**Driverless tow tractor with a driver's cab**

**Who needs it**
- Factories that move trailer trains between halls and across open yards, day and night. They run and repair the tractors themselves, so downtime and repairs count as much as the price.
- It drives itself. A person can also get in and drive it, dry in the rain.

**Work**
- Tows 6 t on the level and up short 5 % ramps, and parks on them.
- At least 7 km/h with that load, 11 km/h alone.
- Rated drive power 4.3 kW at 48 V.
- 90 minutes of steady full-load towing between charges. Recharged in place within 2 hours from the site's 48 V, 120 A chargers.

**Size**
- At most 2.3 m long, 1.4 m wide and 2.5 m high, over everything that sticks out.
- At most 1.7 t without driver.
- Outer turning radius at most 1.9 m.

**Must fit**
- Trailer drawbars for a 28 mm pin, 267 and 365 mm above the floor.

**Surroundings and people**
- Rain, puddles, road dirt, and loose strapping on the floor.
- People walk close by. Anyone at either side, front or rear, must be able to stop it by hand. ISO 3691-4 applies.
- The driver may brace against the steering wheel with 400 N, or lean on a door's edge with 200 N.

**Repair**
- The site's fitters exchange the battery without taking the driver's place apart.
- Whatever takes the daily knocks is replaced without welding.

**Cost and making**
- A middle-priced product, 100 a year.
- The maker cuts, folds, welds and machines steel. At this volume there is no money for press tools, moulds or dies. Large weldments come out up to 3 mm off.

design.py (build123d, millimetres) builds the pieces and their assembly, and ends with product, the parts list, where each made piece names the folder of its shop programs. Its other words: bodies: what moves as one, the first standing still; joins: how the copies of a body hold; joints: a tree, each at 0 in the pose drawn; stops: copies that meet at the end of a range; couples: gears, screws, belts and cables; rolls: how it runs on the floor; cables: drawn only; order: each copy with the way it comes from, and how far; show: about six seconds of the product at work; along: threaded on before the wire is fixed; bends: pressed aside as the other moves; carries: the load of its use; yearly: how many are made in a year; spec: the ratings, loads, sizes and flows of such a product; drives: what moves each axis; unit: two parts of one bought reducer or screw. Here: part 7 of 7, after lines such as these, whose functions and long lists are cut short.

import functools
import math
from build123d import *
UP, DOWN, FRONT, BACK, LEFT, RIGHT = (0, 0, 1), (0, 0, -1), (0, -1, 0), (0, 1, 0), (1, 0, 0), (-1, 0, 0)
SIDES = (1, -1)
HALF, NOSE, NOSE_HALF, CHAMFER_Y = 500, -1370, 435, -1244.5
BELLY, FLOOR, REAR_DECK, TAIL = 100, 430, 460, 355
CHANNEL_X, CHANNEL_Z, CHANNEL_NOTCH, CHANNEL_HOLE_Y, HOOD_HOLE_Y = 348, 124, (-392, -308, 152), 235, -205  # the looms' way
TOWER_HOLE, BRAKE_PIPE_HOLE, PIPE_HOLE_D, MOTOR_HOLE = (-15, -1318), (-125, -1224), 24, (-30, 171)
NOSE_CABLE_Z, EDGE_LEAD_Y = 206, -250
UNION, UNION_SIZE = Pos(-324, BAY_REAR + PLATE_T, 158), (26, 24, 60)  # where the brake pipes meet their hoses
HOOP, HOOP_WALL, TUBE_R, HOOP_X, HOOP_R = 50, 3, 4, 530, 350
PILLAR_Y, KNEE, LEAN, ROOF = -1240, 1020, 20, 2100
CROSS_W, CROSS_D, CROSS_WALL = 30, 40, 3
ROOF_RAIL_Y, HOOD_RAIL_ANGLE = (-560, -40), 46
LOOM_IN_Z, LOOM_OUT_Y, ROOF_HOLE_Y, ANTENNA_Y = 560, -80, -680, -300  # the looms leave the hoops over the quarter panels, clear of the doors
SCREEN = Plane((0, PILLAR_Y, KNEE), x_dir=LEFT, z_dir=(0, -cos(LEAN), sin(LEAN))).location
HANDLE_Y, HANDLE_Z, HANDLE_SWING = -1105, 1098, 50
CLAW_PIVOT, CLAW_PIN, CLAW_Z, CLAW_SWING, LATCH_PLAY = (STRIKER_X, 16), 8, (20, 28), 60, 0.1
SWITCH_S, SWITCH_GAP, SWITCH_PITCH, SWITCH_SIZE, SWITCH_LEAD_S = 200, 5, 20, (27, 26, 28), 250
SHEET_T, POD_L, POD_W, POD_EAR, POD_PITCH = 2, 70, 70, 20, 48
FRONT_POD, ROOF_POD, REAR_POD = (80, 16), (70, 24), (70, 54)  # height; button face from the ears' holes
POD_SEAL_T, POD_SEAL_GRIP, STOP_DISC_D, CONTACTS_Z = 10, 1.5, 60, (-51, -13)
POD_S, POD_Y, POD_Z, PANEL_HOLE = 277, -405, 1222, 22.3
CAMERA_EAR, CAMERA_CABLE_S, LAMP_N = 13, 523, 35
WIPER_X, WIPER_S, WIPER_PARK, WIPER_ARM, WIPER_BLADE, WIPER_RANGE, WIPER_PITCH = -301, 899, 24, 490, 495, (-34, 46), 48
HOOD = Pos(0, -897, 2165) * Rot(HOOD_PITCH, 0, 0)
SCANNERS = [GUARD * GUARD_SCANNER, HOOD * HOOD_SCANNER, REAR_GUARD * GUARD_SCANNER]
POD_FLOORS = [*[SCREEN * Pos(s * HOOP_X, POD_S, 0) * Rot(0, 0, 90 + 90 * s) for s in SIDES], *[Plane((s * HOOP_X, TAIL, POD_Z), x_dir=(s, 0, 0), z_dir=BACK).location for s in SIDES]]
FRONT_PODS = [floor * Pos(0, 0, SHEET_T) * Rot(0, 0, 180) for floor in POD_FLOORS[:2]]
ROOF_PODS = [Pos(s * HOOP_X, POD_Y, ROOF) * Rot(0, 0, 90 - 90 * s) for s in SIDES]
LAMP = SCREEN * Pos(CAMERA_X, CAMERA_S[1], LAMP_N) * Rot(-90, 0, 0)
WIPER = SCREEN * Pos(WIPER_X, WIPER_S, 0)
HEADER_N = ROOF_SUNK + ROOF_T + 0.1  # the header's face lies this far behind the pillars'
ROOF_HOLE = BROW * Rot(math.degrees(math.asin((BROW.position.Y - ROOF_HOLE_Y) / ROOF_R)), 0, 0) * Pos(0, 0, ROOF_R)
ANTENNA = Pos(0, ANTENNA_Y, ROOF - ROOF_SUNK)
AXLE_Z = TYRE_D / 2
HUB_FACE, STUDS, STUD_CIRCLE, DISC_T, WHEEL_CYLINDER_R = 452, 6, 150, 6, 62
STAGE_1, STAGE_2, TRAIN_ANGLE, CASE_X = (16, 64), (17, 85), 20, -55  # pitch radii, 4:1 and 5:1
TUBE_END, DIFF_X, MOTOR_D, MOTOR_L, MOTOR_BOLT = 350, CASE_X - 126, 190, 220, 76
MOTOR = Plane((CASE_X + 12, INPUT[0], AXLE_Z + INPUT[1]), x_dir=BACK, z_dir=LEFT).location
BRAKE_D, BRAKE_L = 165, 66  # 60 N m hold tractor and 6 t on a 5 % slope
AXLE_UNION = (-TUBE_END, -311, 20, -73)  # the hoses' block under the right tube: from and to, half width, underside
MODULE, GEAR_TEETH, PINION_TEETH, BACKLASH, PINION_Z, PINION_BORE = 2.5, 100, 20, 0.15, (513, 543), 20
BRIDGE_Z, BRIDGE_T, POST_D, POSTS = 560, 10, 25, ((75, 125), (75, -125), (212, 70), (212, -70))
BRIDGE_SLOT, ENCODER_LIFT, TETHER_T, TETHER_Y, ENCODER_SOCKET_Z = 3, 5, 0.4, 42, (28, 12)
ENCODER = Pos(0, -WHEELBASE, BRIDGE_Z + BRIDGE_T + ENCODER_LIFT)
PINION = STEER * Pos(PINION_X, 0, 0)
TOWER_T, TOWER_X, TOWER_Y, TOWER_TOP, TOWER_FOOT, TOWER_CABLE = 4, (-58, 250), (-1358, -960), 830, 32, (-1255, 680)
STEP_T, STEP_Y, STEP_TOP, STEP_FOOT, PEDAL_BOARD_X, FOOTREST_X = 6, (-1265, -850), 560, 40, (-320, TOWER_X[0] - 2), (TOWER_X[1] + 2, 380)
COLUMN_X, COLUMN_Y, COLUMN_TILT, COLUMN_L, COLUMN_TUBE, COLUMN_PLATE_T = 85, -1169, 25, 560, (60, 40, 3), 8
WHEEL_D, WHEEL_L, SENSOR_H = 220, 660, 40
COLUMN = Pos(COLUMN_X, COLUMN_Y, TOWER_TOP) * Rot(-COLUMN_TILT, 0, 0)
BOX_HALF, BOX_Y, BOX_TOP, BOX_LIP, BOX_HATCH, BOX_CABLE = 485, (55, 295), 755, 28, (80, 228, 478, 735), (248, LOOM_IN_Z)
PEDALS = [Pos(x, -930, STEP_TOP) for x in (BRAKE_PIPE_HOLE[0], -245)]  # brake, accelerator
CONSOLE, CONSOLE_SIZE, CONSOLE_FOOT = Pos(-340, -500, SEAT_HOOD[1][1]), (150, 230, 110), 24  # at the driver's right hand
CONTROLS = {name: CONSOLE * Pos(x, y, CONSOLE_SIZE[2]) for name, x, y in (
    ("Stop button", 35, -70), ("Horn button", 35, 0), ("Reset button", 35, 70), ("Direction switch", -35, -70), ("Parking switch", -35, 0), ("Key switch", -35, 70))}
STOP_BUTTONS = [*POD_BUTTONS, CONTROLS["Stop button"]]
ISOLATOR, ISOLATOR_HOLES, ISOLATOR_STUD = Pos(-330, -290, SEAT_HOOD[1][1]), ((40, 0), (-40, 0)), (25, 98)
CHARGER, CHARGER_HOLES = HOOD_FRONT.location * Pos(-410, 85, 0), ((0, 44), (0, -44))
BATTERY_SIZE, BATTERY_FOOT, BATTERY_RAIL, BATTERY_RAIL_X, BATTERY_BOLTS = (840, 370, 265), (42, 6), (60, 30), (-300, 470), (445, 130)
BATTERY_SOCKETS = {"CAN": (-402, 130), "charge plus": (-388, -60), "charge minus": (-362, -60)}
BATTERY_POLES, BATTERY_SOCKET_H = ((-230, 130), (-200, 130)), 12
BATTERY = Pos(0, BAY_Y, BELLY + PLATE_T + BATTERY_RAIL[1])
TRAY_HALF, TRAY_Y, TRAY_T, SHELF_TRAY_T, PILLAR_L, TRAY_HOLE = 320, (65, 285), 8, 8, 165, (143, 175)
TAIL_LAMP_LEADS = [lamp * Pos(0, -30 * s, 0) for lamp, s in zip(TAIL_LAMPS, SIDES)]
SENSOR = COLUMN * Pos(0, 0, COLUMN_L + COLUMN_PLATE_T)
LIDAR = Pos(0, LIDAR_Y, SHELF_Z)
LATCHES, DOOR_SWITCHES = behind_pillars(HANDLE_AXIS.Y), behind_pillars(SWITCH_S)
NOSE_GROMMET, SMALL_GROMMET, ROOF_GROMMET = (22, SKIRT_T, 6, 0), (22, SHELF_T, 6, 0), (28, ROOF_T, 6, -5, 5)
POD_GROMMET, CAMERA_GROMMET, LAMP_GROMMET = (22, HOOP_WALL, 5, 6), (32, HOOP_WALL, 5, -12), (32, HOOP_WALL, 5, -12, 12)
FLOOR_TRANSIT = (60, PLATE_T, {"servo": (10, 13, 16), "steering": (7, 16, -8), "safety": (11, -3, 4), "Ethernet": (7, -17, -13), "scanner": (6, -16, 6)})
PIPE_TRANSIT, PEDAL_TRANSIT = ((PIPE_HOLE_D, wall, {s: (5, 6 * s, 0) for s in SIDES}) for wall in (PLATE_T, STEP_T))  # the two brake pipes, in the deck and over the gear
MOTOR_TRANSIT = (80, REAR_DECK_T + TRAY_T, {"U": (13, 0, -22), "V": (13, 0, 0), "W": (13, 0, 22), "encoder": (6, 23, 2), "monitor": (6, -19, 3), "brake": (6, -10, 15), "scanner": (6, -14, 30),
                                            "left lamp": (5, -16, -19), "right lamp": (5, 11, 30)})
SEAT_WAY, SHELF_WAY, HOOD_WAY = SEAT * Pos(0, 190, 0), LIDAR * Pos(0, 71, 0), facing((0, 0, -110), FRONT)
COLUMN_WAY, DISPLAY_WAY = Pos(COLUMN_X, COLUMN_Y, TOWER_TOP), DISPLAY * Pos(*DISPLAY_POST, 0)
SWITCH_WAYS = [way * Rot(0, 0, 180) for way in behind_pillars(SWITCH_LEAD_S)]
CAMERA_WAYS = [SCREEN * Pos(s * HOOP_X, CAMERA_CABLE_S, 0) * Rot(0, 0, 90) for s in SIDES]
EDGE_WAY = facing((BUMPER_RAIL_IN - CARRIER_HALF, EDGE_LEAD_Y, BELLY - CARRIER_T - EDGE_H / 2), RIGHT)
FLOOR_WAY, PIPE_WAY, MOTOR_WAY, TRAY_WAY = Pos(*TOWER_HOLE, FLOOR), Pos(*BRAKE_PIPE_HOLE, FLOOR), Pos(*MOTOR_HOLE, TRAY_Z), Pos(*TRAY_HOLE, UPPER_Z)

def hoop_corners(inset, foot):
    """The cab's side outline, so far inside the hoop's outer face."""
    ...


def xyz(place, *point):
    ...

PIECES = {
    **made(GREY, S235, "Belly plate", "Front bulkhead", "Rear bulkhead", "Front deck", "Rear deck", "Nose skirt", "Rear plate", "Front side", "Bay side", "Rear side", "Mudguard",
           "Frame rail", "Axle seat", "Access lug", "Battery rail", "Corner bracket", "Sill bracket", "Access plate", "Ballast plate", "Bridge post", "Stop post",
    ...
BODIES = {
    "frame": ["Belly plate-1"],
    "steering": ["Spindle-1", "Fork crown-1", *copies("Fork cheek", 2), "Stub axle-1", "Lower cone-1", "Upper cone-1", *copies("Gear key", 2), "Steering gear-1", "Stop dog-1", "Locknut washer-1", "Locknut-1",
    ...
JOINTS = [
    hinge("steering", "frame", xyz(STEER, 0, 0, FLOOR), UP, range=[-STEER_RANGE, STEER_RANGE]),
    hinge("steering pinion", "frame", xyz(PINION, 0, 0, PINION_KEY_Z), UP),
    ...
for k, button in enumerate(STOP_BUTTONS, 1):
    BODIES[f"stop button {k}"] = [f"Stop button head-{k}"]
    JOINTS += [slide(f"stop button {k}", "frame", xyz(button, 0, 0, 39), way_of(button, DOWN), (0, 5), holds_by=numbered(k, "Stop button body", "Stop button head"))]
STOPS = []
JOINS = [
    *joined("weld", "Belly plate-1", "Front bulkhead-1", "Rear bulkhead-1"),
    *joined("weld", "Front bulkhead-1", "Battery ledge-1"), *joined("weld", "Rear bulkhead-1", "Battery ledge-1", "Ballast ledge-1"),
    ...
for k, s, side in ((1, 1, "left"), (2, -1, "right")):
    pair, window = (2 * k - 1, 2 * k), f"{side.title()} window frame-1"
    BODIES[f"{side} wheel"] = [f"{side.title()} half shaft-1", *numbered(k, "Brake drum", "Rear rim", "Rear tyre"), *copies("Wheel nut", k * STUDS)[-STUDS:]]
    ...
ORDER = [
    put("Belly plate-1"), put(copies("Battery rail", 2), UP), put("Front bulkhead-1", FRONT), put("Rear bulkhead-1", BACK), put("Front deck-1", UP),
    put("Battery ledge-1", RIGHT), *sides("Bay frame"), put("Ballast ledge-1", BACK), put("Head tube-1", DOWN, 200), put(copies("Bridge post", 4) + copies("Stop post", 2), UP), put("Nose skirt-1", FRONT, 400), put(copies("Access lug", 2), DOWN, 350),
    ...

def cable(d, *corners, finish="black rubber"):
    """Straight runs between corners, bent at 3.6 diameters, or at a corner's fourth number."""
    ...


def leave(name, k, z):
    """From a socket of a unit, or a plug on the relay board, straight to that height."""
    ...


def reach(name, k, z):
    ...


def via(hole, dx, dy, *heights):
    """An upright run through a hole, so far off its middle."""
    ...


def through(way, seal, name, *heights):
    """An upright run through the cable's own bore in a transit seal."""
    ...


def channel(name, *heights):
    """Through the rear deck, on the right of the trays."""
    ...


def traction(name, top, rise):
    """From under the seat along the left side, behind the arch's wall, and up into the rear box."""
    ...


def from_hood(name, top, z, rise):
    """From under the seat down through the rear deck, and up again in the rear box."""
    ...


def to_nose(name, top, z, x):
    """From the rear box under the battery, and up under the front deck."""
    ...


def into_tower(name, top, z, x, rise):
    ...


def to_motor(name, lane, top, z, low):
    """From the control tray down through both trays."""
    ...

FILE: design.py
def into_hoop(s, x, top, dy, dz, dx, inset):
    """Out of the rear box and into the rear post, so far inside its outer face."""
    y, z = BOX_CABLE[0] + dy, LOOM_IN_Z + dz
    return [(s * x, y, top), (s * x, y, z), (s * (HOOP_X + dx), y, z), (s * (HOOP_X + dx), TAIL - inset, z)]


def over(s, curves, dx, inset, dy, z):
    """Round the hoop's front or rear curve, and down out of it."""
    x = s * (HOOP_X + dx)
    return [*[(x, *hoop_corners(inset, FLOOR)[k]) for k in curves], (x, LOOM_OUT_Y + dy, ROOF - inset), (x, LOOM_OUT_Y + dy, z)]


def up_post(s, x, top, dy, dz, dx, inset, out, z):
    return [*into_hoop(s, x, top, dy, dz, dx, inset), *over(s, [3], dx, inset, out, z)]


def up_pillar(s, along, dx, inset, out, z):
    return [xyz(SCREEN, s * (HOOP_X + dx), along, -inset), *over(s, [2], dx, inset, out, z)]


def to_tail(lead, z):
    x, y, low = xyz(lead)
    return [(x, 275, z), (x, 275, low), (x, y, low)]


def off_battery(socket, z):
    x, y, top = xyz(BATTERY, *socket, BATTERY_SIZE[2] + BATTERY_SOCKET_H)
    return [(x, y, top), (x, y, z)]


def off_isolator(s, z):
    return via(xyz(ISOLATOR), s * ISOLATOR_STUD[0], 0, ISOLATOR.position.Z - ISOLATOR_STUD[1], z)


def off_control(name, dx, dy, z):
    return via(xyz(CONTROLS[name]), dx, dy, CONTROLS[name].position.Z - 45, z)


RED, ORANGE, GREEN, STEEL_PIPE = "red rubber", "orange rubber", "green rubber", "zinc steel"
TERMINAL_X, TERMINAL_Z = xyz(MOTOR, 0, 123, 68)[::2]
SERVO_SOCKET, ENCODER_SOCKETS = xyz(PINION, -44, 0, BRIDGE_Z + BRIDGE_T + 190), [xyz(ENCODER, 40, 0, z) for z in ENCODER_SOCKET_Z]
TRACTION_Z, NOSE_LOOM_Y, NOSE_LOOM_Z, PIPE_Y, PIPE_Z, HOSE_Z = 398, -775, 360, -745, 388, AXLE_Z - WHEEL_CYLINDER_R
POD_BORE, UNION_X, UNION_Y, UNION_Z = POD_GROMMET[3], *xyz(UNION)
CONSOLE_CHAIN = ((("Direction switch", 0, 6), ("Parking switch", 0, -6)), (("Parking switch", 0, 6), ("Key switch", 0, -6)),
                 (("Key switch", 6, 0), ("Reset button", -6, 0)), (("Reset button", 0, -6), ("Horn button", 0, 6)))
CABLES = [
    # traction, 50 mm2
    cable(13, *off_battery(BATTERY_POLES[0], 470), *reach("Main fuse", 0, 470), finish=RED),
    cable(13, *leave("Main fuse", 1, 560), *off_isolator(-1, 680)[::-1], finish=RED),
    cable(13, *off_isolator(1, 720), *traction("plus", 640, 560), *reach("Distribution block", 1, 560), finish=RED),
    cable(13, *leave("Distribution block", 0, 595), *reach("Contactor", 0, 595), finish=RED),
    cable(13, *leave("Contactor", 1, 595), *reach("Inverter", 4, 595), finish=RED),
    cable(13, *off_battery(BATTERY_POLES[1], 540), (CHANNEL_X + 10, -300, 540), *traction("minus", 540, 613), *reach("Inverter", 3, 613)),
    *[cable(13, *leave("Inverter", k, 589), *through(MOTOR_WAY, MOTOR_TRANSIT, phase, 589, TERMINAL_Z), (TERMINAL_X, MOTOR_HOLE[1] + MOTOR_TRANSIT[2][phase][2], TERMINAL_Z), finish=ORANGE)
      for k, phase in enumerate("UVW")],
    # charging, 35 mm2 for each pole, and the plug-present contact
    *[cable(11, *off_battery(BATTERY_SOCKETS[pole], 495), *[xyz(CHARGER, x, -6, z) for z in (-65, -40)], finish=ORANGE) for pole, x in (("charge plus", -12), ("charge minus", 12))],
    cable(5, *[xyz(CHARGER, 0, 16, z) for z in (-40, -70)], *from_hood("charger", 578, 425, 736), (-61, 211, 736), *reach("Safety controller", 15, 736)),
    # motor encoder, brake and contactor
    cable(6, *leave("Inverter", 6, 563), *through(MOTOR_WAY, MOTOR_TRANSIT, "encoder", 563, 421), (-15, 230, 421), (256, 230, 421),
          *[xyz(MOTOR, 8, y, MOTOR_L + BRAKE_L + 13) for y in (110, 28)], finish=GREEN),
    cable(6, *leave("Safety controller", 6, 745), *to_motor("monitor", (-12, -18), 745, 614, 426), (-50, 120, 426), (256, 120, 426),
          *[xyz(MOTOR, -8, y, MOTOR_L + BRAKE_L + 13) for y in (110, 28)], finish=GREEN),
    cable(6, *leave("board", "brake", 726), *to_motor("brake", (12, -6), 726, 611, 419), (-50, 114, 419), (205, 114, 419), xyz(MOTOR, 0, 125, MOTOR_L + 28),
          xyz(MOTOR, 0, BRAKE_D / 2, MOTOR_L + 28)),
    cable(5, *leave("board", "contactor", 680), *via(TRAY_HOLE, 24, -3, 680, 584), *reach("Contactor", 2, 584)),
    cable(5, *leave("Safety controller", 3, 708), *via(TRAY_HOLE, 1, 23, 708, 581), *reach("Contactor", 3, 581)),
    # 48 V auxiliaries, 24 V supply, torque off and CAN
    cable(8, *leave("Inverter", 9, 598), *reach("Distribution block", 4, 598)),
    cable(8, *leave("Distribution block", 2, 586), (-19, 82, 586), *reach("Steering drive", 0, 586), finish=RED),
    cable(8, *leave("Distribution block", 3, 571), (49, 79, 571), *reach("Converter", 0, 571), finish=RED),
    cable(6, *off_battery(BATTERY_SOCKETS["CAN"], 513), *from_hood("CAN", 513, 408, 730), *reach("Computer", 4, 730)),
    cable(8, *leave("Converter", 1, 601), *via(TRAY_HOLE, -13, 19, 601, 684), *reach("board", "supply", 684), finish=RED),
    cable(8, *leave("board", "controller", 719), *reach("Safety controller", 1, 719)),
    cable(7, *leave("board", "inverter", 682), *via(TRAY_HOLE, 3, -23, 682, 603), *reach("Inverter", 5, 603)),
    cable(7, *leave("board", "computer", 725), (0, 109, 725), *reach("Computer", 0, 725)),
    cable(6, *leave("Computer", 1, 730), *reach("Network switch", 2, 730), finish=GREEN),
    cable(5, *leave("Computer", 2, 724), *reach("Inertial sensor", 0, 724)),
    cable(6, *leave("Computer", 3, 728), (-100, 158, 728), *via(TRAY_HOLE, -23, 3, 728, 592), *reach("Inverter", 8, 592)),
    cable(5, *leave("Safety controller", 2, 708), *via(TRAY_HOLE, -17, -12, 708, 598), *reach("Inverter", 7, 598)),
    cable(6, *leave("Safety controller", 0, 712), *via(TRAY_HOLE, -1, -17, 712, 604), *reach("Steering drive", 1, 604)),
    cable(7, *leave("Computer", 5, 725), (-125, 137, 725), *reach("Safety controller", 10, 725)),
    # to the nose
    cable(10, *leave("Steering drive", 2, 584), *into_tower("servo", 584, 380, -340, 640), (20, *SERVO_SOCKET[1:]), SERVO_SOCKET, finish=ORANGE),
    cable(7, *leave("Steering drive", 3, 569), *into_tower("steering", 569, 358, -350, 516), *reach("Front junction box", 7, 516)),
    cable(11, *leave("Safety controller", 13, 744), (-146, 215, 744), *into_tower("safety", 744, 368, -361, 506), *reach("Front junction box", 6, 506)),
    cable(7, *leave("Network switch", 1, 710), (-152, 170, 710), *into_tower("Ethernet", 710, 377, -372, 520), *reach("Front junction box", 0, 520), finish=GREEN),
    cable(5, *leave("board", "horn", 701), (144, 280, 701), (-268, 280, 701), *to_nose("horn", 701, 407, -379)[:-1], (-379, NOSE_LOOM_Y, 330), *reach("Horn", 0, 330)),
    *[cable(6, socket, (70, *socket[1:]), (70, -1200, socket[2]), *reach("Front junction box", k, socket[2])) for socket, k in zip(ENCODER_SOCKETS, (9, 8))],
    *[cable(6, *leave("Front junction box", k, z), (COLUMN_X + x, COLUMN_Y, z), xyz(COLUMN, x, 0, 0), xyz(SENSOR, x, 0, 0)) for k, x, z in ((10, -4, 728), (5, 4, 783))],
    cable(7, *leave("Front junction box", 2, 609), xyz(DISPLAY_WAY, 0, 0, -70), xyz(DISPLAY_WAY)),
    *[cable(5, *leave("Front junction box", k, z), (-20, y, z), (pedal.position.X, y, z), *via(xyz(pedal), 0, -198, z, STEP_TOP + high))
      for k, pedal, y, z, high in ((4, PEDALS[0], TOWER_CABLE[0] + 5, TOWER_CABLE[1] + 5, 33), (3, PEDALS[1], TOWER_CABLE[0] - 5, TOWER_CABLE[1] - 5, 30))],
    cable(6, xyz(SCANNERS[0], 0, 10, -22), (0, NOSE + 30, NOSE_CABLE_Z), (0, NOSE + 30, 330), *through(FLOOR_WAY, FLOOR_TRANSIT, "scanner", 385, 533), *reach("Front junction box", 1, 533)),
    # to the console, seat, bumper and tail
    *[cable(4, *off_control(*a, 920), *off_control(*b, 920)[::-1]) for a, b in CONSOLE_CHAIN],
    cable(7, *off_control("Horn button", -6, 0, 925), *via(xyz(CONSOLE), 4, 4, 895, 553), *from_hood("console", 553, 385, 717), (-174, 196, 717),
          *reach("Safety controller", 11, 717)),
    cable(5, *[xyz(STOP_BUTTONS[-1], 0, 5, z) for z in (CONTACTS_Z[0], -80)], *via(xyz(CONSOLE), -3, -6, 905, 543),
          *from_hood("stop", 543, 419, 740), (-218, 147, 740), *reach("Safety controller", 5, 740), finish=RED),
    cable(5, xyz(SEAT_WAY, 0, 0, 36), xyz(SEAT_WAY, 0, 0, -115), *from_hood("seat", 532, 422, 729), (-245, 214, 729), *reach("Safety controller", 12, 729)),
    cable(5, xyz(EDGE_WAY), *via((-470, EDGE_LEAD_Y), 0, 0, EDGE_WAY.position.Z, 388), (-367, EDGE_LEAD_Y, 388), *channel("edge", 388, 744), (-134, 244, 744),
          *reach("Safety controller", 8, 744)),
    cable(6, *leave("Safety controller", 7, 712), *to_motor("scanner", (-10, 11), 712, 616, 404), (0, 250, 404), *to_tail(SCANNERS[2] * Pos(0, 10, -22), 404)),
    *[cable(5, *leave("board", lamp, top), *to_motor(lamp, lane, top, z, low), *to_tail(lead, low))
      for lamp, lead, top, lane, z, low in (("left lamp", TAIL_LAMP_LEADS[0], 694, (-5, -24), 607, 428), ("right lamp", TAIL_LAMP_LEADS[1], 681, (24, 7), 606, 430))],
    # through the hoops to the roof, the pods and the pillars
    cable(11, *leave("Safety controller", 14, 735), (-116, 262, 735), *up_post(-1, 440, 735, 6, 3, -3, 20, 5, 1981), *reach("Roof junction box", 0, 1981)),
    cable(9, *leave("board", "roof", 690), (131, 270, 690), (-280, 270, 690), *up_post(-1, 413, 690, -8, -2, 7, 33, -2, 1967), *reach("Roof junction box", 2, 1967), finish=RED),
    cable(7, *leave("Network switch", 0, 712), (108, 110, 712), *up_post(1, 450, 712, 3, 8, -2, 28, 8, 1986), *reach("Roof switch", 4, 1986), finish=GREEN),
    cable(5, *leave("Computer", 6, 724), (-79, 214, 724), *up_post(1, 444, 724, 9, 5, -9, 30, 5, 2020), (0, ANTENNA_Y, 2020), xyz(ANTENNA, 0, 0, -16)),
    *[cable(5, *leave("Safety controller", k, z), (*corner, z), *into_hoop(s, x, z, dy, dz, POD_BORE, inset), xyz(floor, POD_BORE, 0, -inset), xyz(floor, POD_BORE, 0, SHEET_T + REAR_POD[0] / 2 - 19))
      for s, k, floor, z, corner, x, dy, dz, inset in ((1, 4, POD_FLOORS[2], 717, (212, 212), 422, -1, -8, 28), (-1, 9, POD_FLOORS[3], 731, (-40, 220), 412, 0, -9, 25))],
    *[cable(5, xyz(place, -POD_BORE, 0, FRONT_POD[0] / 2 - 19), *up_pillar(s, POD_S, -POD_BORE, 32, out, z), *reach("Roof junction box", k, z))
      for s, place, k, out, z in ((1, FRONT_PODS[0], 11, -9, 2001), (-1, FRONT_PODS[1], 6, -9, 1985))],
    *[cable(5, xyz(switch, -POD_BORE, -s * SWITCH_SIZE[1] / 2, 21), *[xyz(way, POD_BORE, 0, depth) for depth in (21, -24)], *up_pillar(s, SWITCH_LEAD_S + 45, POD_BORE, 30, out, z),
            *reach("Roof junction box", k, z))
      for s, switch, way, k, out, z in ((1, DOOR_SWITCHES[0], SWITCH_WAYS[0], 10, 9, 1978), (-1, DOOR_SWITCHES[1], SWITCH_WAYS[1], 7, -9, 1952))],
    *[cable(5, xyz(place, -POD_BORE, 0, ROOF_POD[0] / 2 - 11), xyz(place, -POD_BORE, 0, -23), *over(s, [], -POD_BORE, 23, out, z), *reach("Roof junction box", k, z))
      for s, place, k, out, z in ((1, ROOF_PODS[0], 3, -4, 1954), (-1, ROOF_PODS[1], 1, -4, 1974))],
    *[cable(5, xyz(way, CAMERA_GROMMET[3], 0, 25), *up_pillar(s, CAMERA_CABLE_S + CAMERA_GROMMET[3], 0, 32, out, z), *reach("Roof switch", k, z), finish=GREEN)
      for s, way, k, out, z in ((1, CAMERA_WAYS[0], 3, -9, 1947), (-1, CAMERA_WAYS[1], 1, -9, 1970))],
    cable(5, xyz(LAMP, 0, 0, -12), xyz(CAMERA_WAYS[0], LAMP_GROMMET[4], 0, LAMP_N), *up_pillar(1, CAMERA_CABLE_S + LAMP_GROMMET[4], 0, 23, 2, 1961),
          *reach("Roof junction box", 4, 1961)),
    cable(6, *leave("Roof junction box", 5, 1984), *reach("Roof switch", 0, 1984), finish=RED),
    cable(6, xyz(LIDAR, 0, 42, 24), xyz(SHELF_WAY, 0, 0, 24), xyz(SHELF_WAY, 0, 0, -14), *[xyz(ROOF_HOLE, ROOF_GROMMET[4], 0, z) for z in (14, -48)],
          (60, ROOF_RAIL_Y[0], 2048), *reach("Roof switch", 2, 1987), finish=GREEN),
    cable(6, xyz(SCANNERS[1], 0, 10, -22), xyz(HOOD, 0, -45, -26), *[xyz(HOOD, 0, y, -110) for y in (-45, 30)],
          *[xyz(ROOF_HOLE, ROOF_GROMMET[3], 0, z) for z in (32, -48)], (-60, ROOF_RAIL_Y[0], 2048), *reach("Roof junction box", 9, 1982)),
    cable(6, *[xyz(WIPER, x, 34, -HEADER_N - CROSS_D - 46) for x in (140, 180)], (-121, -700, 2030), (-121, ROOF_RAIL_Y[0], 2048), *reach("Roof junction box", 8, 1982)),
    # brakes: a circuit to each drum, of steel pipe on the chassis and a slack hose to the axle, whose block feeds the right drum directly
    *[cable(5, xyz(PEDALS[0], 6 * s, -270, 18), *through(PIPE_WAY, PIPE_TRANSIT, s, STEP_TOP + 18, PIPE_Z), *via((UNION_X, PIPE_Y), 6 * s, 0, PIPE_Z, CHANNEL_Z),
            *via((UNION_X, UNION_Y), 6 * s, UNION_SIZE[1] / 2, CHANNEL_Z, UNION_Z), finish=STEEL_PIPE) for s in SIDES],
    *[cable(9, *[(UNION_X + 6 * s, y, z) for y, z in ((UNION_Y + UNION_SIZE[1], UNION_Z + 22), (-195, UNION_Z + 22), (-135, 250), (-80, HOSE_Z), (-AXLE_UNION[2], HOSE_Z))])
      for s in SIDES],
    cable(5, *[(x, y, HOSE_Z) for x, y in ((AXLE_UNION[1], 0), (-262, 0), (-262, -116), (262, -116), (262, 0), (TUBE_END, 0))], finish=STEEL_PIPE),
]

product = {
    "name": "Autonomous tow tractor with cab, 6 t",
    "yearly": 100,

    "pieces": PIECES,
    "bodies": BODIES,
    "joins": JOINS,
    "joints": JOINTS,
    "stops": STOPS,
    "bends": [["Hitch clip-1", "Hitch pin-1"]],
    "couples": [
        {"follows": "steering pinion", "drive": "steering", "ratio": -GEAR_TEETH / PINION_TEETH, "between": ["Steering pinion-1", "Steering gear-1"]},
        {"follows": "left wheel", "drive": "differential", "ratio": 1, "between": ["Left half shaft-1", "Differential-1"], "unit": True},
        {"follows": "right wheel", "drive": "differential", "ratio": 1, "between": ["Right half shaft-1", "Differential-1"], "unit": True},
        {"follows": "countershaft", "drive": "differential", "ratio": -STAGE_2[1] / STAGE_2[0], "between": ["Countershaft-1", "Differential-1"], "unit": True},
        {"follows": "motor rotor", "drive": "countershaft", "ratio": -STAGE_1[1] / STAGE_1[0], "between": ["Input shaft-1", "Countershaft-1"], "unit": True},
    ],
    # Traction: 20 N m x 20 x 0.92, 60 N m at the peak. With 6 t behind and 2 % rolling resistance the 7,460 kg take 300 N m on the level and 1,050 on a 5 % ramp.
    # It tows at 8 km/h; alone it runs 13 km/h in a weakened field. Steering: 1.27 N m x 40 x 5 x 0.83; the gearbox limits the peak.
    # The hand wheel steers by wire, so nothing couples it to the fork.
    "drives": [
        {"joint": "differential", "by": ["Motor stator-1", "Motor rotor-1"], "rated": 368, "peak": 1100, "speed": 1020, "brake": True},
        {"joint": "steering", "by": ["Gearmotor case-1", "Gearmotor shaft-1"], "rated": 210, "peak": 480, "speed": 60},
        {"joint": "wiper", "by": ["Wiper motor-1", "Wiper spindle-1"], "rated": 12, "peak": 20, "speed": 120},
    ],
    "rolls": {"along": list(FRONT), "wheels": [["left wheel", "Rear tyre-1"], ["right wheel", "Rear tyre-2"], ["left front wheel", "Front tyre-1"], ["right front wheel", "Front tyre-2"]],
              "driven_by": "left wheel"},
    # 48 V traction, 90 A and 350 A peak: battery, 355 A fuse in its top, 400 A isolator beside the seat, distribution block, contactor, inverter; U, V, W to the motor.
    # Every load hangs behind that fuse and the isolator, whose knob leaves the whole tractor dead with its spring brake on.
    # One channel of the motor's encoder returns with the thermistor to the inverter, the other goes to the safety controller.
    # 48 V charging, 120 A: from the socket by 35 mm2 a pole to the battery's own fused and switched input. While a plug is in, the safety controller allows no drive.
    # 48 V steering, 10 A and 30 A peak: from the distribution block's 40 A fuse, ahead of the contactor, to the steering drive, so no stop takes the steering away.
    # One hybrid cable goes to the servo and its encoder. Wheel sensor and steering encoder have two channels and two cables each:
    # one reaches the drive by a trunk of its own, the other the safety controller by the safety trunk.
    # The safety controller compares the fork's angle with what the hand wheel or the computer's route asks for, and allows only the speed that keeps a bend under 0.25 g:
    # 13 km/h to 12 degrees, 8 at 30, 6 at 45 and 1.5 at full lock; the tractor tips at 0.55 g. If the fork strays 5 degrees from the demand, or the speed is too high for its angle,
    # it drops the steering's torque at once and stops the tractor. In the 50 ms that this takes the fork turns 3 degrees more: 20 in all, or 0.43 g at 13 km/h.
    # 24 V, 13 A of 20: the distribution block's 20 A fuse, converter, relay board. It has a fuse each for computer (with switch and inertial sensor), safety controller,
    # coils and inverter logic, wiper, horn, work lamp, and the other lamps with the roof switch. The computer works the board's relays for wiper, horn, work lamp and stop lamps.
    # The tail and marker lamps burn whenever the key is on; the stop lamps light unless the computer holds their relay in.
    # CAN joins battery, inverter, computer, safety controller, steering drive and display. Two spare cores on that way take the key's contact to the battery, which then switches on.
    # The safety controller feeds and reads the console, its stop button, the seat switch, bumper edge, rear scanner and rear stop buttons; through the front junction box
    # the pedals, display and nose scanner; through the roof junction box the front stop buttons, roof scanner and both door switches. Lamps and wiper have their own cable from the board to that box.
    # A door that is not in its main catch is a stop, and allows no start.
    # In driverless reverse the safety controller allows 0.3 m/s and 20 degrees of steering each way, and halts the tractor when the rear scanner sees anything within 0.5 m behind the hitch, 1.4 m wide.
    # Ethernet: computer, network switch, nose scanner and roof switch; the roof switch feeds lidar and cameras. The antenna's coax runs straight to the computer's radio.
    # The inverter switches the contactor's and the brake's coil, each by its own driver: it proves torque before it lifts the brake, and sets the brake at every halt.
    # A stop is of category 1: the motor brakes on a ramp that the safety controller watches by its encoder channel. At standstill, or at once if the ramp fails,
    # the controller drops the inverter's torque-off input and both force-guided relays, which feed the two coils; unless the steering itself has failed, it drops the steering's only at standstill.
    # It reads back the relays' break contacts and the contactor's mirror contact, and allows no restart if one has stuck.
    # The looms are tied to the frame every 200 mm and cross the axle's rubbers with slack; ties and plugs are left off
    "cables": CABLES,
    "order": ORDER,
    "carries": [{"on": ["Seat base-1"], "newtons": 1000}, {"on": ["Hitch jaw-2"], "newtons": 4500, "way": list(BACK)}],
    "show": [
        {"light": True, "seconds": 0.3},
        {"move": {"differential": 200, "wiper": WIPER_RANGE[1]}, "seconds": 1.4},
        {"move": {"steering": 70, "steering wheel": 630, "wiper": WIPER_RANGE[0]}, "seconds": 1},
        {"move": {"steering": -70, "steering wheel": -630, "wiper": WIPER_RANGE[1]}, "seconds": 1.2},
        {"move": {"steering": 0, "steering wheel": 0, "wiper": 0}, "seconds": 0.7},
        {"move": {"differential": 0}, "seconds": 1},
        {"move": {"left handle": HANDLE_SWING, "left claw": CLAW_SWING}, "seconds": 0.3},
        {"move": {"left door": 80}, "seconds": 1},
    ],
    "spec": {"grams": 1380000, "volts": 48, "watts": 4300,
             "loads": [{"joint": "steering", "newton_metres": 480}, {"joint": "left door", "newtons": 200}, {"on": "Steering wheel-1", "newtons": 400, "way": list(BACK), "at": xyz(COLUMN, 0, 0, WHEEL_L)}]},
}
